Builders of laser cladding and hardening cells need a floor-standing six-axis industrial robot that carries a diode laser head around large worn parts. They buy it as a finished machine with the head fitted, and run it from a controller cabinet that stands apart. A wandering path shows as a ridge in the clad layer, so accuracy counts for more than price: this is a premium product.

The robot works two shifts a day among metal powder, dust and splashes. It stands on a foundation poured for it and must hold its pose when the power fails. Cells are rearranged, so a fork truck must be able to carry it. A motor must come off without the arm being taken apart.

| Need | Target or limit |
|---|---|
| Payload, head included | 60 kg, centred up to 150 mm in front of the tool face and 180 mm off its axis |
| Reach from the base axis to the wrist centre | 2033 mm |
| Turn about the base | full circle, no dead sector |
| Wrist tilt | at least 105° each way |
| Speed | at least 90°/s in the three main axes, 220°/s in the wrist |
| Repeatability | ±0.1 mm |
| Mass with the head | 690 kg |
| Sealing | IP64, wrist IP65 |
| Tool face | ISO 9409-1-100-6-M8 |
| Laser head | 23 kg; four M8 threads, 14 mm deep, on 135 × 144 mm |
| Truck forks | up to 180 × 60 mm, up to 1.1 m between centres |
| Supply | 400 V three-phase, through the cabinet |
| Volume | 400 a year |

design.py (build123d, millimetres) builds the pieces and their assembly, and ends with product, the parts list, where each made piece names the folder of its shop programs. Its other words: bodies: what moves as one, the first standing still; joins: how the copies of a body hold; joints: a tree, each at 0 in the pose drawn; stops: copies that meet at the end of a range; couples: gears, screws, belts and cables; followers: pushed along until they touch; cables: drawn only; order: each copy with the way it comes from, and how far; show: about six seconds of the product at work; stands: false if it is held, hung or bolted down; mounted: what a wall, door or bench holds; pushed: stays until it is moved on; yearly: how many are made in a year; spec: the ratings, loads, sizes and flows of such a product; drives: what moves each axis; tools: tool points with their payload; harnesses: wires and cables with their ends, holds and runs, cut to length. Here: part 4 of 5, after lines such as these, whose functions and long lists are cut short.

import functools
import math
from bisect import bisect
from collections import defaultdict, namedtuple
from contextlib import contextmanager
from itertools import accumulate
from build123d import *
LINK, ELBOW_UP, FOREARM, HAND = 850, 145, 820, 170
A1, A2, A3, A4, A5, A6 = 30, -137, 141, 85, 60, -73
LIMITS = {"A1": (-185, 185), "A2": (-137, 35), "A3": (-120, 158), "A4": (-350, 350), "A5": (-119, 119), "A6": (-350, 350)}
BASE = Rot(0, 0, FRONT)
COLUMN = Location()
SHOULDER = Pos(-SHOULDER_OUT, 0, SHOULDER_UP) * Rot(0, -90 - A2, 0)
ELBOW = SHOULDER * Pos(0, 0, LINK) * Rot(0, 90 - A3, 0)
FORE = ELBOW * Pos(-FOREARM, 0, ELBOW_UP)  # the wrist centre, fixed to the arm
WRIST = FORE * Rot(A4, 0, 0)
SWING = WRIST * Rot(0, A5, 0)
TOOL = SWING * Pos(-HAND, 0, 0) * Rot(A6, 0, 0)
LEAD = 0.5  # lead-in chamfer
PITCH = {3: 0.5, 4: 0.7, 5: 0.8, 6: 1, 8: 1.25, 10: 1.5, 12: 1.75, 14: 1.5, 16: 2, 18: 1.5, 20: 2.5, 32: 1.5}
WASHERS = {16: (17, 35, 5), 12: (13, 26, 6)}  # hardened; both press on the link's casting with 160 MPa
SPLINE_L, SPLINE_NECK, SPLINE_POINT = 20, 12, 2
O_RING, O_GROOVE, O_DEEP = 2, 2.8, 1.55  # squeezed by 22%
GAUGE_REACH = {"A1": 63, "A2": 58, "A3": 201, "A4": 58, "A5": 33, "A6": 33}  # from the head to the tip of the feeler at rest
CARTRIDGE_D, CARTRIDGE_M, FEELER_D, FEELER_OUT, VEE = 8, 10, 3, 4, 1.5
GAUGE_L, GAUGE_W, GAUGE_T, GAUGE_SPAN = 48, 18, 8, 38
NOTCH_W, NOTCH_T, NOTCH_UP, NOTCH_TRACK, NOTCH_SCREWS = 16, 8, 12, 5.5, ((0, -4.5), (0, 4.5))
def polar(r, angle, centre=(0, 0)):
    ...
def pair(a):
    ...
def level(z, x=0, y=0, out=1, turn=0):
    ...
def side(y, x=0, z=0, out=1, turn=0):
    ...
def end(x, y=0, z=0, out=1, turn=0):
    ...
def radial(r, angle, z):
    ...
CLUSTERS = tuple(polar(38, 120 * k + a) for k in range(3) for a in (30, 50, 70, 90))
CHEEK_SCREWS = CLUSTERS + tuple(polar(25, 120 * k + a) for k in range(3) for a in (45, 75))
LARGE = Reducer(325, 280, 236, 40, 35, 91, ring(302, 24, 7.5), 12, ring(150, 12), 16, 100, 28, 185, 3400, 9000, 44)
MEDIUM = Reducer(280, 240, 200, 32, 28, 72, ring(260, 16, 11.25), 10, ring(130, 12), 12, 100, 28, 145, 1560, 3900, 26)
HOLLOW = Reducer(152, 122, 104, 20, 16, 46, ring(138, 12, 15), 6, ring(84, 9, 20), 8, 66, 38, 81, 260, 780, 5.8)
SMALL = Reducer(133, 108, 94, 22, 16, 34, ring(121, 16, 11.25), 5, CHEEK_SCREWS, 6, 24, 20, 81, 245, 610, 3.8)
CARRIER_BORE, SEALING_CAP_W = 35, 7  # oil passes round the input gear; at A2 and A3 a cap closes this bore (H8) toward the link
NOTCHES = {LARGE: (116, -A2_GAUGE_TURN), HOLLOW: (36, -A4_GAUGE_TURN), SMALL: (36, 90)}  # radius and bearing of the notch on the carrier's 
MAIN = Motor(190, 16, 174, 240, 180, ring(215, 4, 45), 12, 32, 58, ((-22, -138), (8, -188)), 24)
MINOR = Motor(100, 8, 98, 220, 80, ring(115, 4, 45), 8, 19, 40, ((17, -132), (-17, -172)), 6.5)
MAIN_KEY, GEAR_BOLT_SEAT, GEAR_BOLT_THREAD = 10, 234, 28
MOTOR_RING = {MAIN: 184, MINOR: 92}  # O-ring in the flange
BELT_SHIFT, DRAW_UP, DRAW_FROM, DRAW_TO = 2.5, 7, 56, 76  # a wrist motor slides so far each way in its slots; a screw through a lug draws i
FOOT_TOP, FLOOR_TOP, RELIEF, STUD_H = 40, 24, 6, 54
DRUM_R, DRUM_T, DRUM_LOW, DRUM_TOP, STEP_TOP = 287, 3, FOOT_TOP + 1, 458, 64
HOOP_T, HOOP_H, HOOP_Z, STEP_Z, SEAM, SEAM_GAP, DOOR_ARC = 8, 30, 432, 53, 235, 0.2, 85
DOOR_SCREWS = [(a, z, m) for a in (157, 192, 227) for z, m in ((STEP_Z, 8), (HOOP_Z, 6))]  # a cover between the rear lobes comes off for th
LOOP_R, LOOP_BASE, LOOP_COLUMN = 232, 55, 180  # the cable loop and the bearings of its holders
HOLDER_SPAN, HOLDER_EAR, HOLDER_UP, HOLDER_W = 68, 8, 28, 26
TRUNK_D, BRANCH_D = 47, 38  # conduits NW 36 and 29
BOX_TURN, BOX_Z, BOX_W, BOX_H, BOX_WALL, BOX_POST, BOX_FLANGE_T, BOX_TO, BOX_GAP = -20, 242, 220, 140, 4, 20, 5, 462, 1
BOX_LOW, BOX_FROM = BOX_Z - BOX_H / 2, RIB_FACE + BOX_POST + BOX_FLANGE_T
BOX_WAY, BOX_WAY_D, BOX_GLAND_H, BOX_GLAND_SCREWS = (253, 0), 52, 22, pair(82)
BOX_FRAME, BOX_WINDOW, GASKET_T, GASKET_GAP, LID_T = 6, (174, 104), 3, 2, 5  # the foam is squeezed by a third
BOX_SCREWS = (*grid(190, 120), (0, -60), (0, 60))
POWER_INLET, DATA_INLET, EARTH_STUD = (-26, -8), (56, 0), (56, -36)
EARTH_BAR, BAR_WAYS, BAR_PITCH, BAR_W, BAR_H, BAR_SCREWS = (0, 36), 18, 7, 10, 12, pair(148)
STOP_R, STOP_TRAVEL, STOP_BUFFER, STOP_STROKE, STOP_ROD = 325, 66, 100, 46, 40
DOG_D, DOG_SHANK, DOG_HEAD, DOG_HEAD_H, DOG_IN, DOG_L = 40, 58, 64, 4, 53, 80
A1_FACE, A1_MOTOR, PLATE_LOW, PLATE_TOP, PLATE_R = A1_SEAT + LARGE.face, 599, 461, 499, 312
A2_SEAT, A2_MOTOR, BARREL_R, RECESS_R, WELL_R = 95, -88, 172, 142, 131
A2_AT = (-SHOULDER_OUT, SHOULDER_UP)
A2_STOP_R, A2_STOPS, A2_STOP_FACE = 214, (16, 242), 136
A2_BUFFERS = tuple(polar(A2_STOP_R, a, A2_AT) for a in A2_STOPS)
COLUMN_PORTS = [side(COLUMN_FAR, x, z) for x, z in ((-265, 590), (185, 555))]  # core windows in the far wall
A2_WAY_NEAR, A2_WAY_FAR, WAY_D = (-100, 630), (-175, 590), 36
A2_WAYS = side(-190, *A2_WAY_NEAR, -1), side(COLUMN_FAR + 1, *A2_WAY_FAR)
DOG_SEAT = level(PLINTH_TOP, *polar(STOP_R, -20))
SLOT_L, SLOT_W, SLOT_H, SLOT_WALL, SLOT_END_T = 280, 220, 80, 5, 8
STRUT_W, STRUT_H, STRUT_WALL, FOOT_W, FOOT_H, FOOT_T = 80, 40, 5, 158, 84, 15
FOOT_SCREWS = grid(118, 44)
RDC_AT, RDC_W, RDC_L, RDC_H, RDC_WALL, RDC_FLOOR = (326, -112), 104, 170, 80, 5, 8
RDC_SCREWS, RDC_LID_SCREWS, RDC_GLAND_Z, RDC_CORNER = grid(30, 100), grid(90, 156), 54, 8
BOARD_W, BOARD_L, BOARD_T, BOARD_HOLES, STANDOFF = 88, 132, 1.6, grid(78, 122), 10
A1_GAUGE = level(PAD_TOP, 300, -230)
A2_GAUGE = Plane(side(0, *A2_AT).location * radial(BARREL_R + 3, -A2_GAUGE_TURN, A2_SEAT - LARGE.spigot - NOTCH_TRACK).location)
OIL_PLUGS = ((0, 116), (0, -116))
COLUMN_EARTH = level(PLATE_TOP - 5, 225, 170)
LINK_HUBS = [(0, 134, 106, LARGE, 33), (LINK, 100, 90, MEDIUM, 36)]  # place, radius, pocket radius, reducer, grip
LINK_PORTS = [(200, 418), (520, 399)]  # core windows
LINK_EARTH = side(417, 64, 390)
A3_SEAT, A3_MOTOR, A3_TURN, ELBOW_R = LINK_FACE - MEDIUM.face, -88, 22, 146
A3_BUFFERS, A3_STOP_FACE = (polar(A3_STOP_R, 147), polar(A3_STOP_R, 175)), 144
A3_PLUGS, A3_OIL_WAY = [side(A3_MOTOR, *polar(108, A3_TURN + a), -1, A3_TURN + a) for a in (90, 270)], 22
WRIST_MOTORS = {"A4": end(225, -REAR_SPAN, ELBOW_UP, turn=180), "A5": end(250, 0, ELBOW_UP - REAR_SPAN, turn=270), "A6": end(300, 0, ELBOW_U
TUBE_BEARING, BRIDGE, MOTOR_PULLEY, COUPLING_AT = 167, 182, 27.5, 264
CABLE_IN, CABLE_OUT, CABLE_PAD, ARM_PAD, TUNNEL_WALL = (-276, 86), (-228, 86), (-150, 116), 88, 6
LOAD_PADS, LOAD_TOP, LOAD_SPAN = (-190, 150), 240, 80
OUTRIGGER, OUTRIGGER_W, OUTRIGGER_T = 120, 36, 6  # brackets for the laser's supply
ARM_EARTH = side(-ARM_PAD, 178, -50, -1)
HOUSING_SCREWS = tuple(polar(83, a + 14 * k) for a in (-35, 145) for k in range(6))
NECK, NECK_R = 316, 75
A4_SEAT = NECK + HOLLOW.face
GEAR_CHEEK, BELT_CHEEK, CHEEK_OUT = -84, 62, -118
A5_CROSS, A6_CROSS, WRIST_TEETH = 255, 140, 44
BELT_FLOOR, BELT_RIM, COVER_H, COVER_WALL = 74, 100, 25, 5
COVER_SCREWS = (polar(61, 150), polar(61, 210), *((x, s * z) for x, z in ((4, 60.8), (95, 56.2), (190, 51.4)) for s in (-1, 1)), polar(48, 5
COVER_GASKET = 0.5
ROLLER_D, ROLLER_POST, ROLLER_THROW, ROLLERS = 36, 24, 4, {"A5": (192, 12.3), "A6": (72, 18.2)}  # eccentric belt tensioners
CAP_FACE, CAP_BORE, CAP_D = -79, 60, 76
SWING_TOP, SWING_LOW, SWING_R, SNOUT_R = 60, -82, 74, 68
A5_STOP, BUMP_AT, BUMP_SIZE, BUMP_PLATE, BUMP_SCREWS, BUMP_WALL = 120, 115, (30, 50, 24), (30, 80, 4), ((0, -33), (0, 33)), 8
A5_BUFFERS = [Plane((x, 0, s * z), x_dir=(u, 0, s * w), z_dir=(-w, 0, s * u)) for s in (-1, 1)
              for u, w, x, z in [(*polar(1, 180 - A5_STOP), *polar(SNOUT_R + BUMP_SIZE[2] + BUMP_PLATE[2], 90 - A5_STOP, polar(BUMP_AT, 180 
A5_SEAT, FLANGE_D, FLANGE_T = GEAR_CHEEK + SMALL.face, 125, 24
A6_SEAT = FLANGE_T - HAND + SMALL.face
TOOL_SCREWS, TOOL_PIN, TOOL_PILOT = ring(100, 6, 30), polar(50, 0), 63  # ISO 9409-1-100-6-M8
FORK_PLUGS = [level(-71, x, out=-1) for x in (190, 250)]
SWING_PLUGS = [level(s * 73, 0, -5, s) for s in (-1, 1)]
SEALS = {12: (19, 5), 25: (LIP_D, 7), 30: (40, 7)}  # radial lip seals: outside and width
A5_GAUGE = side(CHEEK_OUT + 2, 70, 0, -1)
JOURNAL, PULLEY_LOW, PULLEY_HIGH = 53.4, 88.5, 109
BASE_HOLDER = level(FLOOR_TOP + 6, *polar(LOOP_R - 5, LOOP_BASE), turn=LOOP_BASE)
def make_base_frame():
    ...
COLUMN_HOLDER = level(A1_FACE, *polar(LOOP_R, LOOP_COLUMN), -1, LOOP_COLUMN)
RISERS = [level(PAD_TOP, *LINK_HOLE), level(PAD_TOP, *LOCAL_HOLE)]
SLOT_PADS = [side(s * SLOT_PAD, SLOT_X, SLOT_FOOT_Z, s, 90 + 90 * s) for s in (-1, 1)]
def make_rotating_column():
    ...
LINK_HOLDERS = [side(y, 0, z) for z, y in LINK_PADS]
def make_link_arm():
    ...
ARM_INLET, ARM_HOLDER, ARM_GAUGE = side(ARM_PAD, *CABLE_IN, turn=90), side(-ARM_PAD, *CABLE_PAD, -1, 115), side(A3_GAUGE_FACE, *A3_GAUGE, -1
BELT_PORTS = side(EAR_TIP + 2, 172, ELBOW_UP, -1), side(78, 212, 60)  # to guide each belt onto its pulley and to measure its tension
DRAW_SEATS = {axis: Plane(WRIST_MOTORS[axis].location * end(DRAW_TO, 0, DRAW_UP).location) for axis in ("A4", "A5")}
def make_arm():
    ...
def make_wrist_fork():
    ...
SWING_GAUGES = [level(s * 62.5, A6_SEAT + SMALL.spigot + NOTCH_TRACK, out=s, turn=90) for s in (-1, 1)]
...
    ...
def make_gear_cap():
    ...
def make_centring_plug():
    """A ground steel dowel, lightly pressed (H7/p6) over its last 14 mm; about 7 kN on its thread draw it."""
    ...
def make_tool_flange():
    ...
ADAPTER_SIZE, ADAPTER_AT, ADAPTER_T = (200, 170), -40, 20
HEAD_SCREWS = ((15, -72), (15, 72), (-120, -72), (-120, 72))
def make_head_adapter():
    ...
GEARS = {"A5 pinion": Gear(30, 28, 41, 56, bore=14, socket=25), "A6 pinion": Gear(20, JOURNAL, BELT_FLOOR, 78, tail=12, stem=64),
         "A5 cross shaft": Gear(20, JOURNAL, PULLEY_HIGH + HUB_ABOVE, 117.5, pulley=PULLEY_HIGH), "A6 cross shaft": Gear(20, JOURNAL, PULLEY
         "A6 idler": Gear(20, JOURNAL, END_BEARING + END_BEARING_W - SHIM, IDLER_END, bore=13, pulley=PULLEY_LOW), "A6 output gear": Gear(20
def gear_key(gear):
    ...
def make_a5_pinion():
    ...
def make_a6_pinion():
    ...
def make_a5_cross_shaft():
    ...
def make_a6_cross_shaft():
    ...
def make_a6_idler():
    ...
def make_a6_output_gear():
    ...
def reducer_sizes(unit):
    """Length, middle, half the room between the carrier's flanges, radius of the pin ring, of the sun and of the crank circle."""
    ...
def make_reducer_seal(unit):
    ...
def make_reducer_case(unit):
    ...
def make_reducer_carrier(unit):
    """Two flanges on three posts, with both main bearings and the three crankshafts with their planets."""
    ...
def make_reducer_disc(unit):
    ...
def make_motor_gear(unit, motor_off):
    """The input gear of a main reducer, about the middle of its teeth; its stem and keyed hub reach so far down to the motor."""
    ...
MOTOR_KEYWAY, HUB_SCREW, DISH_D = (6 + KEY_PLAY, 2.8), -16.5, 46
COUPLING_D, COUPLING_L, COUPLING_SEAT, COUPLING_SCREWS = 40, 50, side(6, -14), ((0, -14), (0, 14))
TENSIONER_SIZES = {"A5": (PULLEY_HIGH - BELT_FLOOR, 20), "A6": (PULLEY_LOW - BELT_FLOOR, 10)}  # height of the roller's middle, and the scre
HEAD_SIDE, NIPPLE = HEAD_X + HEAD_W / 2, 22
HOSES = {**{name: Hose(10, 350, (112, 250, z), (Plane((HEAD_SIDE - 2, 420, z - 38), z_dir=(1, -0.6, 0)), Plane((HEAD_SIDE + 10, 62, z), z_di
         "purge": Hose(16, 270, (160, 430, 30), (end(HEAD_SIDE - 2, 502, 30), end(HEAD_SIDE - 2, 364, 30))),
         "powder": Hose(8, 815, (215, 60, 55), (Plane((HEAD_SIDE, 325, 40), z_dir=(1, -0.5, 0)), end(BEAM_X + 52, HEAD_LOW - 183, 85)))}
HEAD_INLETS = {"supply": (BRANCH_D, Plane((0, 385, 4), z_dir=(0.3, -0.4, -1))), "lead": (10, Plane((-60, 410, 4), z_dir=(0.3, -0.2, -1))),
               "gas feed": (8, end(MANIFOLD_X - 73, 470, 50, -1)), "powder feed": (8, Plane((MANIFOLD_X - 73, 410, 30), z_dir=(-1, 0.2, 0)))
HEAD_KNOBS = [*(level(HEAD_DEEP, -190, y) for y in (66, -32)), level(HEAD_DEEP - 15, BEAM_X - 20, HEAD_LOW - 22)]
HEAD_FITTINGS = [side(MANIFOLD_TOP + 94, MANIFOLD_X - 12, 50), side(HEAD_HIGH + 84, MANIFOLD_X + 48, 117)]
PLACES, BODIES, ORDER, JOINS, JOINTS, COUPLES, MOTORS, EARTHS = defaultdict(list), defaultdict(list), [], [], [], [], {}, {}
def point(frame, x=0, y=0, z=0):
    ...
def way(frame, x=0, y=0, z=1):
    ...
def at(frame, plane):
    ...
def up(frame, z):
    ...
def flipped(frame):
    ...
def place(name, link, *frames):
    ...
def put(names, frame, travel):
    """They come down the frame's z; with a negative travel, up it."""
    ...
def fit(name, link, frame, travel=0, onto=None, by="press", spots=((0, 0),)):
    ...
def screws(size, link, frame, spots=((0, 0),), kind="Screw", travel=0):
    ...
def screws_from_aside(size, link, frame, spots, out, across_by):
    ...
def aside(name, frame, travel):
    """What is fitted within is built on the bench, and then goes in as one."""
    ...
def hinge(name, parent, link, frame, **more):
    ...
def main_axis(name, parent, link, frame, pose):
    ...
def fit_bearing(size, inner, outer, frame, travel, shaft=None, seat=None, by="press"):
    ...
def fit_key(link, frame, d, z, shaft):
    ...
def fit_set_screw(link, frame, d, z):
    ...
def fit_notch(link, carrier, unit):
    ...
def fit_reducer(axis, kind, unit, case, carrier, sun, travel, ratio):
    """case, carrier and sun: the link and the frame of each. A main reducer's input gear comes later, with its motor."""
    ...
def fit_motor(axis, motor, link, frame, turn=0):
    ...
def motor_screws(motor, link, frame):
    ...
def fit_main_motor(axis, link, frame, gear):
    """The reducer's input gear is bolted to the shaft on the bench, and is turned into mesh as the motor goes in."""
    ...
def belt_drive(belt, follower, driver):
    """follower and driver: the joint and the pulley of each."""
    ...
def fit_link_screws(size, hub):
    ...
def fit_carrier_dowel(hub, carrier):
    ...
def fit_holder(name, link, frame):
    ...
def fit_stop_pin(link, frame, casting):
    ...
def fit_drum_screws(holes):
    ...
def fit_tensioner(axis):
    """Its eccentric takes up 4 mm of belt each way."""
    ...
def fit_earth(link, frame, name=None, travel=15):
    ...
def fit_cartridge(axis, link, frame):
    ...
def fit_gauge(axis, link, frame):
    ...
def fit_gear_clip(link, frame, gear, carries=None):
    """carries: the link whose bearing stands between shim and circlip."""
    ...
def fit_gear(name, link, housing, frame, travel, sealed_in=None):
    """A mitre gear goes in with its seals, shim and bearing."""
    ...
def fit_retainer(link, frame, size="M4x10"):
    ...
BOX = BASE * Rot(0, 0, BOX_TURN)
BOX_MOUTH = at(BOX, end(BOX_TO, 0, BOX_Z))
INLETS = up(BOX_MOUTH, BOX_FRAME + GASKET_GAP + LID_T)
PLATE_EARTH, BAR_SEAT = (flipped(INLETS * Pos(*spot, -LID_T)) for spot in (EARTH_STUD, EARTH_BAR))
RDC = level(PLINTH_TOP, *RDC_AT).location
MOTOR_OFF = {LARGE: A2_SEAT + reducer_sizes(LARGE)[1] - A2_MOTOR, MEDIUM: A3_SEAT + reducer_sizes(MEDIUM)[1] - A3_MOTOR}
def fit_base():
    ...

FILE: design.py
# ---------------------------------------------------------------- A2 and A3
def fit_link():
    seat, motor = side(A2_SEAT, *A2_AT).location, side(A2_MOTOR, *A2_AT, turn=180).location
    gear = fit_reducer("A2", "Large", LARGE, ("column", seat), ("link", at(SHOULDER, side(A2_SEAT))), ("A2 rotor", up(motor, MOTOR_OFF[LARGE])), 200, -LARGE.ratio)
    screws("M12x55", "column", up(seat, LARGE.flange), LARGE.holes)
    fit("Oil plug", "column", flipped(motor), 20, spots=OIL_PLUGS)
    fit_main_motor("A2", "column", motor, gear)
    for spot in A2_BUFFERS:
        fit_stop_pin("column", side(A2_STOP_FACE, *spot).location, "Rotating column-1")
    fit("A1 stop pin", "column", DOG_SEAT.location, DOG_L + 10, "Rotating column-1")
    fit_gauge("A1", "column", A1_GAUGE.location)
    fit_cartridge("A2", "column", A2_GAUGE.location)
    for port in COLUMN_PORTS:
        fit("Core cap", "column", port.location, 12, "Rotating column-1")
    for plane in RISERS:
        fit_holder("Conduit flange", "column", plane.location)
    for plane, depth in zip(A2_WAYS, (18, 7)):
        fit("Cable sleeve", "column", up(plane.location, -depth), 35, "Rotating column-1")
    fit_earth("column", COLUMN_EARTH.location)
    fit_carrier_dowel(LINK_HUBS[0], "Large reducer carrier-2")
    put(place("Link arm", "link", SHOULDER), seat, 60)
    fit_link_screws("M16x60", LINK_HUBS[0])
    main_axis("A2", "column", "link", flipped(up(seat, LARGE.face)), A2)
    for plane in LINK_HOLDERS:
        fit_holder("Branch holder", "link", at(SHOULDER, plane))
    for z, y in LINK_PORTS:
        fit("Core cap", "link", at(SHOULDER, side(y, 0, z)), 12, "Link arm-1")
    fit_earth("link", at(SHOULDER, LINK_EARTH))


def fit_arm():
    seat, motor = at(ELBOW, side(A3_SEAT)), at(ELBOW, side(A3_MOTOR, turn=A3_TURN))
    with aside("arm", seat, -60):
        fit("Arm", "arm", ELBOW)
        gear = fit_reducer("A3", "Medium", MEDIUM, ("arm", seat), ("link", at(SHOULDER, side(A3_SEAT, 0, LINK))), ("A3 rotor", up(motor, MOTOR_OFF[MEDIUM])), 210, MEDIUM.ratio)
        screws("M10x50", "arm", up(seat, MEDIUM.flange), MEDIUM.holes)
        for spot in A3_BUFFERS:
            fit_stop_pin("arm", at(ELBOW, side(A3_STOP_FACE, *spot)), "Arm-1")
        fit_carrier_dowel(LINK_HUBS[1], "Medium reducer carrier-1")
    fit_link_screws("M12x60", LINK_HUBS[1])
    main_axis("A3", "link", "arm", flipped(up(seat, MEDIUM.face)), A3)
    for plane in A3_PLUGS:
        fit("Wrist oil plug", "arm", at(ELBOW, plane), 20)
    fit_main_motor("A3", "arm", motor, gear)
    fit_gauge("A3", "arm", at(ELBOW, ARM_GAUGE))
    fit_earth("arm", at(ELBOW, ARM_EARTH))
    fit_holder("Conduit flange", "arm", at(ELBOW, ARM_INLET))
    fit_holder("Branch holder", "arm", at(ELBOW, ARM_HOLDER))


# ---------------------------------------------------------------- Wrist motors and shafts
SHAFT_LINE = at(ELBOW, end(0, 0, ELBOW_UP))
SHAFT_LINKS = {"A4": ("Outer shaft", "A4 shaft"), "A5": ("Middle shaft", "A5 shaft")}


def fit_belt_drive(axis):
    """The wrist is on already. Each shaft is pushed in from the rear, and turned by its pulley until its spline enters; the inner shaft goes in inside the middle one."""
    (name, link), (d, _, front, rear, key), grooves = SHAFT_LINKS[axis], SHAFTS[axis], SHAFT_GROOVES[axis]
    motor, line = flipped(at(ELBOW, WRIST_MOTORS[axis])), SHAFT_LINE * Rot(0, 0, 0 if axis == "A4" else A4)
    with aside(name.lower(), line, 320 - front):
        shaft = fit(name, link, line)
        fit(f"Circlip {d}", link, up(line, grooves[0] + 0.1), 40, shaft, "snap")
        if axis == "A4":
            fit_bearing("3907", link, "arm", up(line, TUBE_BEARING), 40, None, "Arm-1", "glue")  # retaining compound
        else:
            for z, s in ((front + STEADY_IN - STEADY_W, -1), (rear - STEADY_IN, 1)):
                fit_bearing("6701", "A6 rotor", link, up(line, z), s * (STEADY_IN + 5), None, shaft)
            with aside("inner shaft", line, front - rear - 40):
                inner = fit("Inner shaft", "A6 rotor", line)
                fit("Spline sleeve", "A6 rotor", up(line, SHAFTS["A6"][2] + MUFF_ON - MUFF_L), -SPLINE_L, inner, "glue")  # retaining compound
            JOINS.append([inner, "Bearing 6701 inner ring-1", "glue"])  # likewise; it floats in the rear one
            fit_bearing("6805", link, "A4 shaft", up(line, MIDDLE_BEARING), 40, None, "Outer shaft pulley-1")
        fit_key(link, line, d, key, shaft)
        hub = fit(name + " pulley", link, up(line, WRIST_MOTORS[axis].origin.X - MOTOR_PULLEY), 30, shaft)
        if axis == "A5":
            fit("Circlip 25", link, up(line, grooves[1]), 10, shaft, "snap")
    belt = place("Motor belt", "arm", up(motor, MOTOR_PULLEY) * Rot(0, 0, 180))
    ORDER.append({"put": belt, "in_place": "threaded"})  # in through the A6 motor's bore, over the pulley and along to its window
    with aside(axis + " motor", motor, -60):
        fit_motor(axis, MINOR, "arm", motor)
        pulley = fit("Motor pulley", axis + " rotor", up(motor, MOTOR_PULLEY), 40)
        fit_set_screw(axis + " rotor", up(motor, MOTOR_PULLEY), MINOR.shaft, HUB_SCREW)
    motor_screws(MINOR, "arm", motor)
    screws("M6x40", "arm", at(ELBOW, DRAW_SEATS[axis]))
    hinge(axis + " rotor", "arm", axis + " rotor", motor)
    belt_drive(belt[0], (axis + " rotor", pulley), (link, hub))


def fit_wrist_drives():
    fit_belt_drive("A4")
    fit_belt_drive("A5")
    link, motor, line = "A6 rotor", flipped(at(ELBOW, WRIST_MOTORS["A6"])), SHAFT_LINE * Rot(0, 0, A4)
    with aside("A6 motor", line, 80):
        fit_motor("A6", MINOR, "arm", motor, -A4)
        coupling = fit("Coupling", link, up(line, COUPLING_AT), -45, MOTORS["A6"]["by"][1], "clamp")
        fit("Spline sleeve", link, up(line, MUFF_REAR - MUFF_L), -MUFF_L, coupling, "clamp")
        screws("M5x16", link, at(up(line, COUPLING_AT), COUPLING_SEAT), COUPLING_SCREWS)
    motor_screws(MINOR, "arm", motor)
    for port in BELT_PORTS:
        fit("Blanking cap", "arm", at(ELBOW, port), 12, "Arm-1")


# ---------------------------------------------------------------- Wrist
FLANGE_FACE = at(TOOL, end(0, out=-1, turn=180))


def mesh(follower, driver):
    COUPLES.append({"follows": follower[0], "drive": driver[0], "ratio": -1, "between": [follower[1], driver[1]]})


def fit_swing():
    fit("Swing body", "swing", SWING)
    snout, seat = at(SWING, end(0, out=-1)), at(SWING, side(A5_SEAT, out=-1))
    spindle, middle = snout * Rot(0, 0, A5), reducer_sizes(SMALL)[1]
    gear = fit_gear("A6 output gear", "A6 input", "swing", spindle, 110, "Swing body-1")
    fit_retainer("swing", snout)
    fit_reducer("A6", "Small", SMALL, ("swing", up(snout, -A6_SEAT)), ("tool", up(FLANGE_FACE, -FLANGE_T - SMALL.face)), ("A6 input", up(spindle, middle - A6_SEAT)), 40, SMALL.ratio)
    screws("M5x25", "swing", up(snout, SMALL.flange - A6_SEAT), SMALL.holes)
    hinge("A6 input", "swing", "A6 input", up(snout, JOURNAL))
    carrier = at(WRIST, side(A5_SEAT, out=-1))
    fit_reducer("A5", "Small", SMALL, ("swing", seat), ("fork", carrier), ("A5 input", up(carrier, middle)), 60, -SMALL.ratio)
    screws("M5x25", "swing", up(seat, SMALL.flange), SMALL.holes)
    for plane in SWING_PLUGS:
        fit("Wrist oil plug", "swing", at(SWING, plane), 20)
    return gear


def fit_pinions(line):
    with aside("pinion sleeve", line, 170):
        fit("Pinion sleeve", "fork", line, 0, "Wrist fork-1", "glue")  # retaining compound
        inner = fit_gear("A6 pinion", "A6 rotor", "fork", up(line, A6_CROSS), -135)
        fit("Circlip 47", "fork", up(line, A6_BEARING - 1.75), -45)
        outer = fit_gear("A5 pinion", "A5 shaft", "fork", up(line, A5_CROSS), 55)
        with aside("seal sleeve", line, 30):
            sleeve = fit("Seal sleeve", "fork", line, 0, "Pinion sleeve-1", "glue")  # retaining compound
            fit("Shaft seal 30", "fork", up(line, REAR_SEAL), -20, sleeve)
    return outer, inner


def fit_pulley(link, frame, gear, carries=None):
    sizes = GEARS[gear.rsplit("-")[0]]
    fit_key(link, frame, *gear_key(sizes), gear)
    pulley = fit("Cross shaft pulley", link, up(frame, sizes.pulley), 50, gear)  # warmed, it slides on by hand
    fit_gear_clip(link, frame, gear, carries)
    return link, pulley


def fit_wrist():
    line, housing = at(WRIST, end(0)), at(FORE, end(0))
    pivot, a5_cross, a6_cross = (at(WRIST, side(0, x)) for x in (0, A5_CROSS, A6_CROSS))
    with aside("wrist", line, -240):
        fork = fit("Wrist fork", "fork", WRIST)
        for plane in A5_BUFFERS:
            seat = at(WRIST, plane)
            buffer = place("A5 buffer", "fork", seat) + place("A5 buffer plate", "fork", seat)
            put(buffer, seat, 30)
            JOINS.append([*buffer, "glue"])  # bonded, as bought
            screws("M6x16", "fork", up(seat, BUMP_PLATE[2]), BUMP_SCREWS)
        for plane in FORK_PLUGS:
            fit("Wrist oil plug", "fork", at(WRIST, plane), 20)
        a5_pinion, a6_pinion = fit_pinions(line)
        a5_gear, a6_gear = fit_gear("A5 cross shaft", "A5 cross", "fork", a5_cross, 90, fork), fit_gear("A6 cross shaft", "A6 cross", "fork", a6_cross, 90, fork)
        fit_retainer("fork", a5_cross)
        fit_retainer("fork", a6_cross)
        fit("Gear cap", "fork", flipped(up(a5_cross, CAP_FACE)), 15, fork)
        with aside("swing", line, -170):
            output_gear = fit_swing()
        with aside("trunnion", pivot, 60):
            trunnion = fit("Trunnion", "swing", at(SWING, side(0)))
            fit_bearing("61816", "swing", "fork", up(pivot, BELT_CHEEK), -30, trunnion)  # its outer ring floats
            fit("Trunnion spacer", "swing", up(pivot, SWING_TOP), -20)
        idler = fit_gear("A6 idler", "A6 idler", "swing", pivot, 90, trunnion)
        fit_retainer("swing", at(SWING, side(0)), "M4x25")
        fit("Centring plug", "fork", flipped(up(pivot, GEAR_CHEEK)), 45, fork)
        screws("M6x30", "fork", flipped(up(pivot, GEAR_CHEEK - 20)), CHEEK_SCREWS)

        low = fit_pulley("A6 cross", a6_cross, a6_gear), fit_pulley("A6 idler", pivot, idler, "A5 input")
        belt_drive(fit("A6 belt", "fork", up(pivot, PULLEY_LOW), 30), *low)
        fit_tensioner("A6")
        fit("Pulley spacer", "A5 cross", a5_cross, 50)
        high = fit_pulley("A5 cross", a5_cross, a5_gear)
        with aside("A5 reducer shaft", pivot, 160):
            shaft = fit("A5 reducer shaft", "A5 input", pivot)
            fit_key("A5 input", pivot, 12, SHAFTS["A5 reducer"][4], shaft)
            pulley = fit("A5 reducer pulley", "A5 input", up(pivot, PULLEY_HIGH), 30, shaft)
        JOINS.append([pulley, "Bearing 61904 outer ring-1", "press"])
        belt_drive(fit("A5 belt", "fork", up(pivot, PULLEY_HIGH), 30), high, ("A5 input", pulley))
        fit_tensioner("A5")
        rim = up(pivot, BELT_RIM + COVER_GASKET)
        fit("Belt cover gasket", "fork", up(pivot, BELT_RIM), 30)
        fit("Belt cover", "fork", rim, 30)
        screws("M5x25", "fork", up(rim, 16), COVER_SCREWS)

        seat = flipped(up(housing, A4_SEAT))
        with aside("wrist housing", line, 20):
            fit("Wrist housing", "arm", housing)
            fit_reducer("A4", "Hollow", HOLLOW, ("arm", seat), ("fork", flipped(up(line, A4_SEAT))), ("A4 shaft", up(seat, reducer_sizes(HOLLOW)[1])), -110, HOLLOW.ratio)
            screws("M6x30", "arm", flipped(seat), HOLLOW.holes)
        screws("M8x70", "fork", up(line, A4_SEAT + HOLLOW.spigot - 9), HOLLOW.out_holes)
        fit_notch("fork", flipped(up(line, A4_SEAT)), HOLLOW)
    for s in (-1, 1):
        screws_from_aside("M6x90", "arm", at(housing, HOUSING_HEADS), [spot for spot in HOUSING_SCREWS if s * spot[0] > 0], 113, 120 * s)
    fit_gauge("A4", "arm", at(housing, HOUSING_GAUGE))
    fit_cartridge("A5", "fork", at(WRIST, A5_GAUGE))
    for plane in SWING_GAUGES:
        fit_gauge("A6", "swing", at(SWING, plane))

    main_axis("A4", "arm", "fork", up(line, NECK), A4)
    main_axis("A5", "fork", "swing", pivot, A5)
    main_axis("A6", "swing", "tool", flipped(FLANGE_FACE), A6)
    for link, parent, frame in (("A4 shaft", "arm", up(SHAFT_LINE, TUBE_BEARING)), ("A5 shaft", "fork", up(line, A5_BEARING)), ("A6 rotor", "fork", up(line, A6_BEARING)),
                                ("A5 cross", "fork", up(a5_cross, JOURNAL)), ("A6 cross", "fork", up(a6_cross, JOURNAL)), ("A5 input", "swing", pivot), ("A6 idler", "swing", up(pivot, JOURNAL))):
        hinge(link, parent, link, frame)
    mesh(("A5 shaft", a5_pinion), ("A5 cross", a5_gear))
    mesh(("A6 idler", idler), ("A6 input", output_gear))
    mesh(("A6 rotor", a6_pinion), ("A6 cross", a6_gear))


# ---------------------------------------------------------------- Electrics, fork slots and the tool
def fit_boxes():
    fit("Box gasket", "base", up(BOX_MOUTH, BOX_FRAME), 20)
    fit("Resolver box", "column", RDC, 100)
    screws("M6x20", "column", up(RDC, RDC_FLOOR), RDC_SCREWS, travel=110)
    fit("Cable gland", "column", at(RDC, RDC_GLAND), 15)
    fit("Standoff", "column", up(RDC, RDC_FLOOR), RDC_H, spots=BOARD_HOLES)
    fit("Resolver board", "column", up(RDC, RDC_FLOOR + STANDOFF), RDC_H)
    screws("M3x6", "column", up(RDC, RDC_FLOOR + STANDOFF + BOARD_T), BOARD_HOLES, travel=RDC_H)
    with aside("connector plate", INLETS, 30):
        fit("Connector plate", "base", up(INLETS, -LID_T))
        fit("Power inlet", "base", INLETS * Pos(*POWER_INLET), 20)
        fit("Data inlet", "base", INLETS * Pos(*DATA_INLET), 20)
        fit_earth("base", PLATE_EARTH, "plate")
        fit("Earth bar", "base", BAR_SEAT, 20)
        screws("M4x16", "base", up(BAR_SEAT, BAR_H), BAR_SCREWS)
        screws("M4x10", "base", up(INLETS, 5), POWER_SCREWS + DATA_SCREWS)
    screws("M4x12", "base", INLETS, BOX_SCREWS)
    put(place("Drum cover", "base", BASE), at(BASE, radial(DRUM_R, SEAM - 40, 0)), 320)  # slantwise, between the A1 stop pin and the anchors
    fit_drum_screws(DOOR_SCREWS)
    fit("Resolver box gasket", "column", up(RDC, RDC_H), 20)
    fit("Resolver box lid", "column", up(RDC, RDC_H + GASKET_GAP), 20)
    screws("M4x16", "column", up(RDC, RDC_H + GASKET_GAP + LID_T), RDC_LID_SCREWS)


def fit_fork_slots():
    for name, plane in zip(("near", "far"), SLOT_PADS):
        pad = plane.location
        with aside(name + " fork slot", pad, 120):
            foot = fit("Fork slot foot", "column", pad)
            strut = place("Fork slot strut", "column", at(pad, Plane((0, 0, FOOT_T), x_dir=(0, 1, 1), z_dir=(-1, 0, 0))))
            put(strut, pad, 20)
            JOINS.append([strut[0], foot, "weld"])
            frame = pad * Pos(0, STRUT_RISE, FOOT_T + STRUT_RISE + SLOT_W / 2)
            slot = fit("Fork slot", "column", frame, 20, strut[0], "weld")
            if name == "far":  # the conduit to the link hangs behind this one
                fit("Fork slot end", "column", at(frame, end(SLOT_L / 2)), 20, slot, "weld")
        screws("M12x35", "column", up(pad, FOOT_T), FOOT_SCREWS)


HEAD_SEAT = up(FLANGE_FACE, ADAPTER_T)
SUPPLY_HOLDERS = [level(LOAD_TOP, x, OUTRIGGER, -1, 90) for x in LOAD_PADS]


def fit_tool():
    with aside("tool flange", FLANGE_FACE, 20):
        flange = fit("Tool flange", "tool", FLANGE_FACE)
        fit("Tool pin", "tool", up(FLANGE_FACE, -9), 15, flange, spots=[TOOL_PIN])
    screws("M6x25", "tool", up(FLANGE_FACE, -9), CLUSTERS)
    fit("Head adapter", "tool", FLANGE_FACE, 20)
    screws("M8x25", "tool", up(FLANGE_FACE, 11.5), TOOL_SCREWS)
    details = [copy for name, planes in (("Laser knob", HEAD_KNOBS), ("Laser fitting", HEAD_FITTINGS)) for copy in place(name, "tool", *[at(HEAD_SEAT, plane) for plane in planes])]
    put([place("Laser " + part, "tool", HEAD_SEAT)[0] for part in ("head", "terminal box", "nozzle", "valve handle")] + details, HEAD_SEAT, 30)
    screws_from_aside("M8x30", "tool", flipped(FLANGE_FACE), HEAD_SCREWS, 32, -200)
    for x, holder in zip(LOAD_PADS, SUPPLY_HOLDERS):
        pad = at(ELBOW, level(LOAD_TOP, x, turn=90))
        with aside(f"supply bracket at {x}", pad, 60):
            fit("Supply bracket", "arm", pad)
            fit("Branch holder", "arm", at(ELBOW, holder), 60)
            screws("M6x16", "arm", up(at(ELBOW, holder), HOLDER_EAR), pair(HOLDER_SPAN))
        screws("M8x20", "arm", up(pad, OUTRIGGER_T), pair(LOAD_SPAN))


STOPS = fit_base()
fit_link()
fit_arm()
fit_wrist()
fit_wrist_drives()
fit_boxes()
fit_fork_slots()
fit_tool()


# ================================================================ Cable set
# All rails come from the controller cabinet, whose stop circuit cuts the drives and lets the brakes close.
#   400 V, three phases a motor: drive -> power inlet -> M1 to M3 (13 A each), M4 to M6 (4.5 A each); each drive has its own fuses
#   24 V brakes: brake output -> power inlet -> the pair in each motor cable (1 A or 0.5 A each)
#   24 V, 0.5 A and RS-485: data inlet -> resolver board J7; J1 to J6 -> resolver and winding sensor of each motor
#   Earth: the power inlet's leading PE contact -> the earth bar -> a core to each motor, and a wire each to the studs of base, connector plate, column, link arm and arm
#   Screens: of the motor cables to the plug's shell at the motor, and to box gland and earth bar; of the resolver and data cables to the plug's shell, and to the resolver box by its gland and standoffs
def hold(copy, frame, along):
    return {**({"by": copy} if copy else {}), "at": point(frame), "along": way(frame, *along)}


def clamp(copy, frame, plane, sign=1):
    return hold(copy, up(at(frame, plane), HOLDER_UP), (0, sign, 0))


def under_plate(angle, z=A1_FACE - HOLDER_UP, r=LOOP_R):
    return [*polar(r, angle), z]


ENDS = {"power": {"on": "Connector plate-1", "drawn": "Power inlet-1", "by": "heavy-duty 40", "amps": 16, "at": point(INLETS, *POWER_INLET, -12), "out": way(INLETS, z=-1)},
        "data": {"on": "Connector plate-1", "drawn": "Data inlet-1", "by": "M23 12", "at": point(INLETS, *DATA_INLET, -12), "out": way(INLETS, z=-1)},
        "cores": {"by": "strip", "at": point(BOX, *BOX_WAY, BOX_LOW + 40), "along": way(BOX)},  # the motor cables' jackets end above the gland
        "bar": {"on": "Earth bar-1", "by": "ferrule", "at": point(BAR_SEAT, z=BAR_H), "out": way(BAR_SEAT), "row": way(BAR_SEAT, 1, 0, 0), "pitch": BAR_PITCH},
        **{f"J{k}": {"board": "Resolver board-1", "ref": f"J{k}", "keyed": "numbered sleeves"} for k in range(1, 8)}}
CABLES = [{"kind": "2x2x0.25+2x0.25 screened robot cable", "d": 5.6, "from": "data", "to": "J7",
           "cores": [["+24V", "1", "1", "brown", 0.5], ["GND", "2", "4", "white", 0.5], ["A", "3", "2", "green", 0.05], ["B", "4", "5", "yellow", 0.05],
                     ["COMMON", "5", "3", "grey", 0.05], ["SCREEN", "shell", "6", "black", 0]]}]
WIRES, EARTHED = [], [("PE", "power.PE", "4 mm2 green-yellow flex")]
for k, axis in enumerate(LIMITS, 1):
    for name, plug, (socket, mouth) in zip("MR", ("M23 8", "M23 12"), MOTORS[axis]["sockets"]):
        ENDS[f"{name}{k}"] = {"on": socket, "by": plug, "at": point(mouth), "out": way(mouth), "row": way(mouth, 1, 0, 0), "keyed": "numbered sleeves and lengths"}
    phase, brake, size, small, d = (13, 1, 4, 0.75, 11.5) if k <= 3 else (4.5, 0.5, 0.75, 0.5, 6.9)
    # net, pin at the motor, colour, size and amps; the last is the screen's sleeved drain wire
    cores = list(enumerate(((f"U{k}", "1", "brown", size, phase), (f"V{k}", "4", "black", size, phase), (f"W{k}", "3", "grey", size, phase), (f"BRAKE+{k}", "A", "red", small, brake),
                            (f"BRAKE-{k}", "B", "blue", small, brake), ("PE", "2", "green-yellow", size, 0), ("SCREEN", "shell", "white", small, 0)), 7 * k - 6))
    CABLES.append({"kind": f"4x{size}+3x{small} screened robot cable", "d": d, "from": "cores", "to": f"M{k}",
                   "cores": [[net, str(n), pin, f"{colour} {mm2} mm2", amps] for n, (net, pin, colour, mm2, amps) in cores]})
    WIRES += [[net, f"power.{n}", f"cores.{n}", f"{mm2} mm2 {colour} flex 600 V", amps] for n, (net, _, colour, mm2, amps) in cores if amps]
    EARTHED += [(net, f"cores.{n}", f"{mm2} mm2 {colour} flex") for n, (net, _, colour, mm2, amps) in cores if not amps]
    cores = zip(f"EXC+ EXC- SIN{k}+ SIN{k}- COS{k}+ COS{k}- PTC{k} GND SCREEN".split(), "white brown green yellow grey pink red blue black".split())  # four twisted pairs, and the drain wire
    CABLES.append({"kind": "4x2x0.14+1x0.14 screened robot cable", "d": 5.4, "from": f"J{k}", "to": f"R{k}",
                   "cores": [[net, str(pin), "shell" if net == "SCREEN" else str(pin), colour, 0.05] for pin, (net, colour) in enumerate(cores, 1)]})
for link, out in (("base", (1, 0.6, 0)), ("plate", (-1, 0, 0)), ("column", (-0.8, -0.6, 0)), ("link", (-0.5, 1, 0)), ("arm", (-0.4, 1, 0))):
    stud, frame = EARTHS[link]
    ENDS[link + " earth"] = {"on": stud, "by": "ring M8", "at": point(frame, z=5), "out": way(frame, *out), "row": way(frame)}
    EARTHED.append(("PE", link + " earth.1", "4 mm2 green-yellow flex"))
WIRES += [[net if net == "PE" else "PE>" + net, f"bar.{n}", far, wire] for n, (net, far, wire) in enumerate(EARTHED, 1)]

HOLDS = {
    "box": hold(None, BOX * Pos(310, 0, 262), (1, 0, 0)),
    "box gland": hold("Box gland-1", up(at(BOX, BOX_FLOOR), -BOX_WALL - BOX_GLAND_H / 2), (0, 0, 1)),
    "floor": clamp("Trunk holder-1", BASE, BASE_HOLDER),
    "plate": clamp("Trunk holder-2", COLUMN, COLUMN_HOLDER),
    "split": hold(None, Pos(*under_plate(155, 406)), (*polar(1, 70), -0.05)),
    "riser": hold("Conduit flange-1", up(RISERS[0].location, 16), (0, 0, 1)),
    "local": hold("Conduit flange-2", up(RISERS[1].location, 16), (0, 0, 1)),
    "column": hold(None, up(RISERS[1].location, 50), (0, 0, 1)),
    "gland": hold("Cable gland-1", up(at(RDC, RDC_GLAND), 10), (0, 0, -1)),
    "link low": clamp("Branch holder-1", SHOULDER, LINK_HOLDERS[0], -1),
    "link high": clamp("Branch holder-2", SHOULDER, LINK_HOLDERS[1], -1),
    "arm inlet": hold("Conduit flange-3", up(at(ELBOW, ARM_INLET), 16), (0, 0, -1)),
    "arm": clamp("Branch holder-3", ELBOW, ARM_HOLDER, -1),
    "rear": hold(None, ELBOW * Pos(118, -140, 48), (0.75, 0, -0.66)),
}
RUNS = [
    {"via": ["power", 175, "box", 86, "cores"], "cover": "ties"}, ["cores", 25, "box gland"], ["bar", 165, "box"], ["data", 185, "box"], ["plate earth", 205, "box"],
    ["base earth", 290, point(BOX, 270, -60, 280), point(BOX, 380, -50, 280), "box"], ["column", 200, "column earth"], ["link low", 110, "link earth"], ["rear", 115, "arm earth"],
    {"via": ["box gland", 411, point(BOX, 250, 30, 100), point(BOX, 233, 104, 78), point(BOX, 150, 185, 62), "floor"], "cover": "conduit 36"},
    {"via": ["floor", 1480, *[under_plate(a, 66) for a in (295, 328)], under_plate(5, 120, 215), under_plate(22, 235, 200), under_plate(5, 355, 215), *[under_plate(a, 410) for a in (335, 285)],
             under_plate(230), "plate", 105, "split"], "cover": "conduit 36"},
    {"via": ["split", 226, under_plate(132, 392), "riser", 900, [-120, 250, 640], [-210, 410, 720], [-275, 500, 830], [-205, 460, 945], "link low", 343, "link high",
             1080, point(SHOULDER, 0, 440, 800), point(ELBOW, -20, 540, 40), point(ELBOW, -210, 480, 85), point(ELBOW, CABLE_IN[0], 260, CABLE_IN[1]), "arm inlet",
             298, point(ELBOW, -262, 0, 85), point(ELBOW, -228, -78, 87), "arm", 317, point(ELBOW, -60, -132, 138), point(ELBOW, 40, -140, 125), "rear"], "cover": "conduit 29"},
    {"via": ["split", 473, under_plate(122, 405, 215), under_plate(80, 400, 230), "local", 34, "column"], "cover": "conduit 29"},
    ["column", 262, "M1"], ["column", 298, "R1"],
    *[["column", length, [60, 165, 670], [-100, 160, 640], [A2_WAY_FAR[0], 80, A2_WAY_FAR[1] + s], [-165, -40, 600 + s], [A2_WAY_NEAR[0], -175, A2_WAY_NEAR[1] + s], [-110, y, 730], [-160, y, 870], name]
      for name, length, s, y in (("M2", 1150, 5, -235), ("R2", 1160, -7, -265))],
    {"via": ["column", 370, [205, 180, 625], [310, 100, 595], "gland"], "cover": "grey braid"},
    *[["gland", length, f"J{k}"] for k, length in enumerate((170, 169, 170, 151, 150, 150, 174), 1)],
    *[["rear", length, point(ELBOW, 185, y, -25), name] for name, length, y in (("M3", 205, -190), ("R3", 250, -225))],
    *[["rear", length, point(ELBOW, 240, -125, 40), point(ELBOW, x, -85, 120), name] for name, length, x in (("M4", 550, 490), ("R4", 570, 510))],
    ["rear", 210, "M5"], ["rear", 260, "R5"],
    *[["rear", length, point(ELBOW, 250, -135, 25), name] for name, length in (("M6", 300), ("R6", 345))],
]
HARNESS = {"name": "Cable set", "after": "Screw M3x6-1", "ends": ENDS, "holds": HOLDS, "runs": RUNS, "wires": WIRES, "cables": CABLES}


def nipple(plane, by="fitting"):
    return {"on": "Laser head-1", "by": by, "at": point(at(HEAD_SEAT, plane), z=NIPPLE), "out": way(at(HEAD_SEAT, plane))}


def open_end(link, frame, spot, out):
    return {"by": "open", "body": link, "at": point(frame, *spot), "out": way(frame, *out)}


# The head's white hoses lead from its manifold to diodes, optics and nozzle; the green ones go on to the cell's powder feeder.
FEEDS = {"gas feed": (430, (-520, 330, 50), (1, 0.8, 0)), "powder feed": (520, (-330, 30, 30), (0, 1, 0))}
HEAD_HOSES = {"name": "Head hoses",
              "ends": {**{f"{name} {k}": nipple(plane) for name, hose in HOSES.items() for k, plane in enumerate(hose.nipples, 1)},
                       **{name + " 1": nipple(HEAD_INLETS[name][1]) for name in FEEDS}, **{name + " 2": open_end("tool", HEAD_SEAT, *far) for name, (_, *far) in FEEDS.items()}},
              "runs": [*([f"{name} 1", hose.length, point(HEAD_SEAT, *hose.bow), f"{name} 2"] for name, hose in HOSES.items()), *([name + " 1", feed[0], name + " 2"] for name, feed in FEEDS.items())],
              "cables": [{"kind": f"{colour} PU hose {d}x{d - 2}", "d": d, "from": name + " 1", "to": name + " 2"}
                         for name, colour, d in (*((name, "white", hose.d) for name, hose in HOSES.items()), *((name, "green", HEAD_INLETS[name][0]) for name in FEEDS))]}


def loose_line(d, finish, *stations):
    frames = {"tool": HEAD_SEAT, "arm": ELBOW, "base": Location()}
    return {"d": d, "finish": finish, "through": [[link, point(frames[link], *spot), way(frames[link], *along)] for link, spot, along in stations]}


def head_line(name, *stations):
    d, plane = HEAD_INLETS[name]
    return loose_line(d, "black rubber", ("tool", plane.offset(NIPPLE).origin, plane.z_dir), *stations)


def floor_bight(d, r):
    x, y = -100, 780
    return ("base", (x, y - r, d / 2), (-1, 0, 0)), ("base", (x - r, y, d / 2), (0, 1, 0)), ("base", (x, y + r, d / 2), (1, 0, 0)), ("base", (x + 950, y + r, d / 2), (1, 0.4, 0))


# The supply and the signal lead come with the head, and go on over the floor to its cabinet and chiller. The supply has a loop of 1.1 m for the wrist and two
# holders on the arm. Neither is fixed to the column: they hang free, and draw their slack for A1 to A3 from a bight that lies loose on the floor.
# The loops serve the cladding cell's window, not the bare robot's whole range: with the head on, the controller's limits are set to that window.
LINES = [
    head_line("supply", ("arm", (-560, 330, 240), (1, 0, -0.2)), *[("arm", (x, OUTRIGGER, LOAD_TOP - HOLDER_UP), (1, 0, 0)) for x in LOAD_PADS], ("arm", (270, 230, 60), (-0.18, 0.4, -1)),
              *floor_bight(BRANCH_D, 200)),
    head_line("lead", ("arm", (-300, 90, 335), (1, 0, -0.1)), ("arm", (380, 110, 255), (1, 0, -0.25)), ("arm", (580, 130, -60), (-0.1, 0, -1)), ("base", (470, 420, 540), (-1, 0.3, -0.35)),
              *floor_bight(HEAD_INLETS["lead"][0], 170)),
]


# ================================================================ Bill of materials
ORANGE, BLACK = "#e8702a paint", "#26272b paint"
IRON, CAST_ALLOY, ALLOY, STEEL, SHAFT_STEEL, GEAR_STEEL = "ductile iron", "aluminium A356", "aluminium 6061-T6", "mild steel S235", "alloy steel 42CrMo4", "case-hardening steel 16MnCr5"
# The foundry treats the A356 castings to T6, for which the shop has no step
MADE = [
    (IRON, ORANGE, "Base frame", "Rotating column"), (CAST_ALLOY, ORANGE, "Link arm", "Arm", "Wrist fork", "Swing body", "Belt cover"),
    (STEEL, BLACK, "Drum", "Drum cover", "Drum hoop", "Notch bracket", "Junction box", "Box flange", "Box frame", "Connector plate", "Fork slot", "Fork slot end", "Fork slot strut", "Fork slot foot", "Supply bracket"),
    (IRON, BLACK, "Stop bracket"), ("structural steel S355", "blackened steel", "Stop slider"),
    (STEEL, "blackened steel", "Bearing retainer", "Pulley spacer", "Trunnion spacer", "Notch block"), (STEEL, "zinc steel", "Gauge block"),
    (ALLOY, BLACK, "Resolver box", "Resolver box lid"), (ALLOY, ORANGE, "Wrist housing", "Gear cap"), (ALLOY, "aluminium", "Head adapter", "Pinion sleeve", "Seal sleeve"),
    (SHAFT_STEEL, "steel", "Outer shaft", "Middle shaft", "Inner shaft", "Spline sleeve", "A5 reducer shaft", "Trunnion"), (SHAFT_STEEL, "blackened steel", "Tool flange", "Stop pin", "A1 stop pin"),
    (SHAFT_STEEL, ORANGE, "Centring plug"), (GEAR_STEEL, "steel", *GEARS), ("FR4", "green plastic", "Resolver board"),
    ("foam", "black rubber", "Box gasket", "Resolver box gasket"), ("card", "dark grey plastic", "Belt cover gasket"),  # closed-cell EPDM, and oil-proof gasket paper
]
PIECES = {name: {"folder": name.lower().replace(" ", "_"), "material": material, "finish": finish} for material, finish, *names in MADE for name in names}


def bought(name, what, material, finish, grams, **more):
    PIECES[name] = {"bought": what, "material": material, "finish": finish, "grams": round(grams, 1), **more}


def threads(m, spots, start, stop, male=False, plane=Plane.XY):
    return [{"male": male, "d": m, "pitch": PITCH[m], "from": list(plane.from_local_coords((*spot, start))), "to": list(plane.from_local_coords((*spot, stop)))} for spot in spots]


for kind, unit in (("Large", LARGE), ("Medium", MEDIUM), ("Hollow", HOLLOW), ("Small", SMALL)):
    for part, share, finish in (("case", 0.4, ORANGE), ("carrier", 0.39, "steel"), ("disc", 0.09, "steel"), ("input gear", 0.03, "steel")):
        bought(f"{kind} reducer {part}", f"sealed cycloidal reducer with main bearings, {unit.od} mm, {unit.ratio}:1, {unit.rated} N m", "steel", finish, 1000 * share * unit.kg)
    bought(kind + " reducer seal", f"O-ring NBR {unit.body - 3} x {O_RING}", "rubber", "black rubber", unit.body / 80)
    PIECES[kind + " reducer carrier"]["threads"] = [*threads(unit.out_m, unit.out_holes * (unit is not HOLLOW), unit.face, unit.face - 0.21 * reducer_sizes(unit)[0]),
                                                    *(threads(3, NOTCH_SCREWS, 0, -10, plane=notch_seat(unit)) if unit in NOTCHES else [])]
for kind, motor, rating in (("Main", MAIN, "3.77 kW 22 N m, 66 peak, 4000 rpm, oil-tight at the shaft,"), ("Wrist", MINOR, "1.2 kW 4 N m, 12 peak, 4500 rpm")):
    bought(kind + " motor seal", f"O-ring NBR {MOTOR_RING[motor]} x {O_RING}", "rubber", "black rubber", motor.spigot / 80)
    for part, share, material, finish in (("housing", 0.26, "aluminium", BLACK), ("stator", 0.38, "steel", "copper"), ("rotor", 0.21, "steel", "steel"), ("brake", 0.1, "steel", "zinc steel"),
                                          ("resolver", 0.01, "steel", "copper"), ("bearing", 0.012, "steel", "steel"), ("socket", 0.008, "zinc", "nickel")):
        bought(f"{kind} motor {part}", f"AC servomotor 400 V {rating} with 24 V brake, resolver and a winding thermistor as thermal protector", material, finish, 1000 * share * motor.kg)
PIECES["Main motor rotor"]["threads"] = threads(12, [(0, 0)], MAIN.reach, MAIN.reach - GEAR_BOLT_THREAD)
PIECES["Wrist motor housing"]["threads"] = threads(6, [(0, 0)], 0, -20, plane=end(MINOR.square / 2, 0, -DRAW_UP))
for size, what, grams in (("3204", "double row angular contact ball bearing 3204-2RS, 20 x 47 x 20.6, 20 kN", 160), ("3906", "double row angular contact ball bearing 3906-2RS, 30 x 47 x 13, 11 kN", 70),
                          ("3907", "double row angular contact ball bearing 3907-2RS, 35 x 55 x 15, 15 kN", 120), ("61816", "sealed thin section bearing 61816-2RS, 80 x 100 x 10, 13 kN", 150),
                          ("6805", "BEARING 6805", 22), ("61904", "sealed deep groove ball bearing 61904-2RS, 20 x 37 x 9, 6.4 kN", 38),
                          ("6701", "sealed thin section ball bearing 6701-2RS, 12 x 18 x 4, 0.93 kN", 3.2)):
    for part, share in (("inner", 0.25), ("outer", 0.75)):
        bought(f"Bearing {size} {part} ring", what, "steel", "steel", share * grams)
for name, what, grams in (("Motor pulley", "bore 19, with a lead-in cone", 450), ("Outer shaft pulley", "bore 35 with a 37 mm bearing recess", 260), ("Middle shaft pulley", "bore 25", 290)):
    bought(name, f"timing pulley HTD 36-5M-15, {what}, keyed", "steel", "blackened steel", grams)
bought("Cross shaft pulley", "timing pulley HTD 44-5M-15, hard anodised, dished, bore 20, keyed", "aluminium", "aluminium", 150)
bought("A5 reducer pulley", "timing pulley HTD 44-5M-15, bore 12 with a 37 mm bearing recess, keyed", "steel", "blackened steel", 465)
PIECES["Motor pulley"]["threads"] = threads(5, [(0, 0)], 20, MINOR.shaft / 2, plane=end(0, 0, HUB_SCREW, -1))
bought("Coupling", "rigid clamp coupling 40 x 50, 30 N m, bores 16 and 19, keyed at 19", "aluminium", "aluminium", 130, threads=threads(5, COUPLING_SCREWS, -7, -20, plane=COUPLING_SEAT))
for axis, (height, _) in TENSIONER_SIZES.items():
    for part, grams in (("post", 3 * height + 25), ("roller", 80)):
        bought(f"{axis} tensioner {part}", f"eccentric belt tensioner with a flanged ball-bearing roller {ROLLER_D} x 17, {height:g} high", "steel", "zinc steel", grams)
for name, length in (("Motor belt", 520), ("A5 belt", 750), ("A6 belt", 520)):
    bought(name, f"timing belt HTD {length}-5M-15, high-power grade", "rubber", "black rubber", 0.058 * length, flexible=True)
for d, grams in ((20, 1.3), (25, 1.9), (30, 3.3), (35, 4), (40, 6)):
    bought(f"Circlip {d}", f"external retaining ring DIN 471 for a {d} mm shaft, groove {GROOVE[d][0]} x {GROOVE[d][1]}, lugs not drawn", "spring steel", "blackened steel", grams)
bought("Circlip 47", "bore circlip DIN 472 47 x 1.75, groove 49.5 x 1.85", "spring steel", "blackened steel", 6.1, flexible=True)
for d, (outside, width) in SEALS.items():
    bought(f"Shaft seal {d}", f"rotary shaft lip seal FKM {d} x {outside} x {width}", "rubber", "black rubber", d * width / 15)
bought("Sealing cap", f"gearbox end cap NBR {CARRIER_BORE} x {SEALING_CAP_W} with a steel insert", "rubber", "black rubber", 9)
for d in (20, 30):
    bought(f"Shim {d}", f"shim ring {d} x {d + 5}, chosen from 0.2 to 0.8 thick in steps of 0.05", "steel", "steel", d / 30)
for m, (inside, outside, thickness) in WASHERS.items():
    bought(f"Hardened washer {m}", f"hardened washer {inside} x {outside} x {thickness}, 350 HV", "steel", "blackened steel", 0.00785 * math.pi / 4 * (outside ** 2 - inside ** 2) * thickness)
for reach in sorted(set(GAUGE_REACH.values())):
    for part, grams in (("cartridge", 8 + reach / 3), ("feeler", reach / 16)):
        bought(f"Gauge {part} {reach}", f"sealed gauge cartridge M10 with a hardened sprung feeler, reach {reach}, stroke 5", "steel", "steel", grams)
    PIECES[f"Gauge cartridge {reach}"]["threads"] = threads(CARTRIDGE_M, [(0, 0)], 0, LEAD - GAUGE_T, True)
for name, finish, grams in (("Laser head", BLACK, 21800), ("Laser terminal box", "light grey plastic", 400), ("Laser nozzle", "copper", 600),
                            ("Laser knob", "white plastic", 10), ("Laser fitting", "white plastic", 60), ("Laser valve handle", "red plastic", 50)):
    bought(name, "direct diode laser head with optics and cladding nozzle", "aluminium", finish, grams)
PIECES["Laser head"]["threads"] = threads(8, HEAD_SCREWS, 0, 14)
bought("Anchor stud", "cast-in foundation bolt M20, grade 8.8, 400 deep on an anchor plate; what stands above the floor", "steel", "zinc steel", 130, threads=threads(20, [(0, 0)], 0, STUD_H, True))
bought("Key 5x3", "parallel key DIN 6885-3 A 5 x 3 x 16", "steel", "steel", 1.8)
bought("Key 4x4", "parallel key DIN 6885-1 A 4 x 4 x 12", "steel", "steel", 1.4)
bought("Carrier dowel", "hardened dowel pin ISO 8734 12 x 24", "steel", "steel", 21)
bought("Box post", f"steel hex standoff M8 x {BOX_POST}, male-female", "steel", "zinc steel", 23, threads=threads(8, [(0, 0)], 0, -13, True) + threads(8, [(0, 0)], BOX_POST, BOX_POST - 14))
bought("Stop rod", f"through-hardened ground shaft {STOP_ROD} f7 x {STOP_L + 12} with two circlip grooves", "steel", "steel", 4760)
bought("Stop washer", "polyurethane buffer 90 x 70 x 100, 90 Shore A", "polyurethane rubber", "black rubber", 600)
for name, material, finish, grams in (("A5 buffer", "polyurethane rubber", "black rubber", 42), ("A5 buffer plate", "steel", "zinc steel", 73)):
    bought(name, "polyurethane buffer 50 x 30 x 24, 90 Shore A, bonded to a steel plate 80 x 30 x 4", material, finish, grams)
bought("Cable sleeve", "rubber cable grommet sleeve 37 x 29 x 24", "rubber", "black rubber", 11)
bought("Earth stud", "earth stud M8 with nut and toothed washer", "brass", "brass", 16, threads=threads(8, [(0, 0)], 0, -10, True))  # nut and washer go with the lug
bought("Buffer sleeve", "polyurethane buffer 90 x 50 x 54, 90 Shore A", "polyurethane rubber", "black rubber", 290)
bought("Oil plug", "screw plug DIN908 M18x1.5 with bonded seal", "steel", "zinc steel", 32, threads=threads(18, [(0, 0)], 0, -12, True))
bought("Wrist oil plug", "screw plug DIN908 M14x1.5 with bonded seal", "steel", "zinc steel", 20, threads=threads(14, [(0, 0)], 0, -12, True))
bought("Drain plug", "taper screw plug DIN906 M18x1.5 with thread sealant", "steel", "zinc steel", 16, threads=threads(18, [(0, 0)], 0, -10, True))
bought("Standoff", "hex standoff M3 x 10, male-female", "brass", "brass", 2, threads=threads(3, [(0, 0)], 0, -6, True) + threads(3, [(0, 0)], STANDOFF, STANDOFF - 7))
bought("Cable gland", "EMC cable gland M32 x 1.5 with a conductive multiple seal insert that touches each screen all round", "brass", "nickel", 75, threads=threads(32, [(0, 0)], 0, -10, True))
bought("Box gland", "split EMC conduit flange gland NW 36, IP65, with gasket and a conductive multiple seal insert", "aluminium", "nickel", 120, threads=threads(6, BOX_GLAND_SCREWS, 0, 8))
bought("Earth bar", f"protective earth terminal bar, {BAR_WAYS} push-in ways for 0.25 to 6 mm2, 41 A", "brass", "brass", 130)
bought("Blanking cap", "blanking plug for a 48 mm hole", "polyethylene", "black plastic", 8)
bought("Core cap", "ribbed blanking plug for a 90 mm hole", "polyethylene", "black plastic", 20)
bought("Trunk holder", "hinged conduit clamp NW 36", "nylon", "black plastic", 45)
bought("Branch holder", "hinged conduit clamp NW 29", "nylon", "black plastic", 40)
bought("Conduit flange", "split conduit flange gland NW 29", "nylon", "black plastic", 55)
bought("Power inlet", "heavy-duty connector, bulkhead housing 16 B with an insert of 40 pins and PE, 500 V 16 A", "aluminium", "grey paint", 260)
bought("Data inlet", "M23 flange socket, 12 pins", "zinc", "nickel", 70)
PIECES.update({"Set screw": {"bought": "ISO4026 M5x10"}, "Motor washer": {"bought": "ISO7089 M8"}, "Anchor nut": {"bought": "ISO4032 M20"}, "Anchor washer": {"bought": "ISO7089 M20"}, "Tool pin": {"bought": "ISO2338 8x16"}})
PIECES.update({name: {"bought": f"{standard} {name.split()[-1]}"} for kind, standard in (("Screw", "ISO4762"), ("Button screw", "ISO7380")) for name in PLACES if name.startswith(kind)})
PIECES["Button screw M8x16"]["finish"], PIECES["Button screw M6x10"]["finish"] = "blackened steel", "zinc steel"
# Screws are of grade 10.9 and are set with thread lock, which also seals the threads that go through; flanges without a ring get liquid sealant

# Unit, degrees a second, and the joint that the motor also turns with. A6's motor turns with A5 as well as with A4
# At 85% through the gearing the motors give 3440, 3460 and 2710 N m at A1 to A3 and 275 at the wrist, and three times that at peak; the lower of motor and reducer is listed.
DRIVES = {"A1": (LARGE, 128, None), "A2": (LARGE, 102, None), "A3": (MEDIUM, 128, None), "A4": (HOLLOW, 260, None), "A5": (SMALL, 245, "A4"), "A6": (SMALL, 322, "A4")}


def copies(name, piece):
    return [frame * piece for frame in PLACES[name]]


if __name__ == "__main__":
    assembly = Compound(children=[
        *copies("Base frame", make_base_frame()),  # Base frame
        *copies("Rotating column", make_rotating_column()),  # Rotating column
        *copies("Link arm", make_link_arm()),  # Link arm
        *copies("Arm", make_arm()),  # Arm
        *copies("Wrist fork", make_wrist_fork()),  # Wrist fork
        *copies("Swing body", make_swing_body()),  # Swing body
        *copies("Belt cover", make_belt_cover()),  # Belt cover
        *copies("Belt cover gasket", make_belt_cover_gasket()),  # Belt cover gasket
        *copies("Drum", make_drum()),  # Drum
        *copies("Drum cover", make_drum_cover()),  # Drum cover
        *copies("Drum hoop", make_drum_hoop()),  # Drum hoop
        *copies("Notch bracket", make_notch_bracket()),  # Notch bracket
        *copies("Junction box", make_junction_box()),  # Junction box
        *copies("Box flange", make_box_flange()),  # Box flange
        *copies("Box frame", make_box_frame()),  # Box frame
        *copies("Box gasket", make_box_gasket()),  # Box gasket
        *copies("Connector plate", make_connector_plate()),  # Connector plate
        *copies("Stop bracket", make_stop_bracket()),  # Stop bracket
        *copies("Stop slider", make_stop_slider()),  # Stop slider
        *copies("Stop pin", make_stop_pin()),  # Stop pin
        *copies("A1 stop pin", make_a1_stop_pin()),  # A1 stop pin
        *copies("Fork slot foot", make_fork_slot_foot()),  # Fork slot foot
        *copies("Fork slot strut", make_fork_slot_strut()),  # Fork slot strut
        *copies("Fork slot", make_fork_slot()),  # Fork slot
        *copies("Fork slot end", make_fork_slot_end()),  # Fork slot end
        *copies("Resolver box", make_resolver_box()),  # Resolver box
        *copies("Resolver box gasket", make_resolver_box_gasket()),  # Resolver box gasket
        *copies("Resolver box lid", make_resolver_box_lid()),  # Resolver box lid
        *copies("Resolver board", make_resolver_board()),  # Resolver board
        *copies("Gauge block", make_gauge_block()),  # Gauge block
        *copies("Notch block", make_notch_block()),  # Notch block
        *copies("Supply bracket", make_supply_bracket()),  # Supply bracket
        *copies("Outer shaft", make_outer_shaft()),  # Outer shaft
        *copies("Middle shaft", make_middle_shaft()),  # Middle shaft
        *copies("Inner shaft", make_inner_shaft()),  # Inner shaft
        *copies("Spline sleeve", make_spline_sleeve()),  # Spline sleeve
        *copies("Wrist housing", make_wrist_housing()),  # Wrist housing
        *copies("Pinion sleeve", make_pinion_sleeve()),  # Pinion sleeve
        *copies("Seal sleeve", make_seal_sleeve()),  # Seal sleeve
        *copies("Trunnion", make_trunnion()),  # Trunnion
        *copies("Trunnion spacer", make_trunnion_spacer()),  # Trunnion spacer
        *copies("Bearing retainer", make_bearing_retainer()),  # Bearing retainer
        *copies("A5 reducer shaft", make_a5_reducer_shaft()),  # A5 reducer shaft
        *copies("Pulley spacer", make_pulley_spacer()),  # Pulley spacer
        *copies("Gear cap", make_gear_cap()),  # Gear cap
        *copies("Centring plug", make_centring_plug()),  # Centring plug
        *copies("Tool flange", make_tool_flange()),  # Tool flange
        *copies("Head adapter", make_head_adapter()),  # Head adapter
        *copies("A5 pinion", make_a5_pinion()),  # A5 pinion
        *copies("A6 pinion", make_a6_pinion()),  # A6 pinion
        *copies("A5 cross shaft", make_a5_cross_shaft()),  # A5 cross shaft
        *copies("A6 cross shaft", make_a6_cross_shaft()),  # A6 cross shaft
        *copies("A6 idler", make_a6_idler()),  # A6 idler
        *copies("A6 output gear", make_a6_output_gear()),  # A6 output gear
        *copies("Large reducer case", make_reducer_case(LARGE)),  # Large reducer case
        *copies("Large reducer seal", make_reducer_seal(LARGE)),  # Large reducer seal
        *copies("Large reducer carrier", make_reducer_carrier(LARGE)),  # Large reducer carrier
        *copies("Large reducer disc", make_reducer_disc(LARGE)),  # Large reducer disc
        *copies("Large reducer input gear", make_motor_gear(LARGE, MOTOR_OFF[LARGE])),  # Large reducer input gear
        *copies("Medium reducer case", make_reducer_case(MEDIUM)),  # Medium reducer case
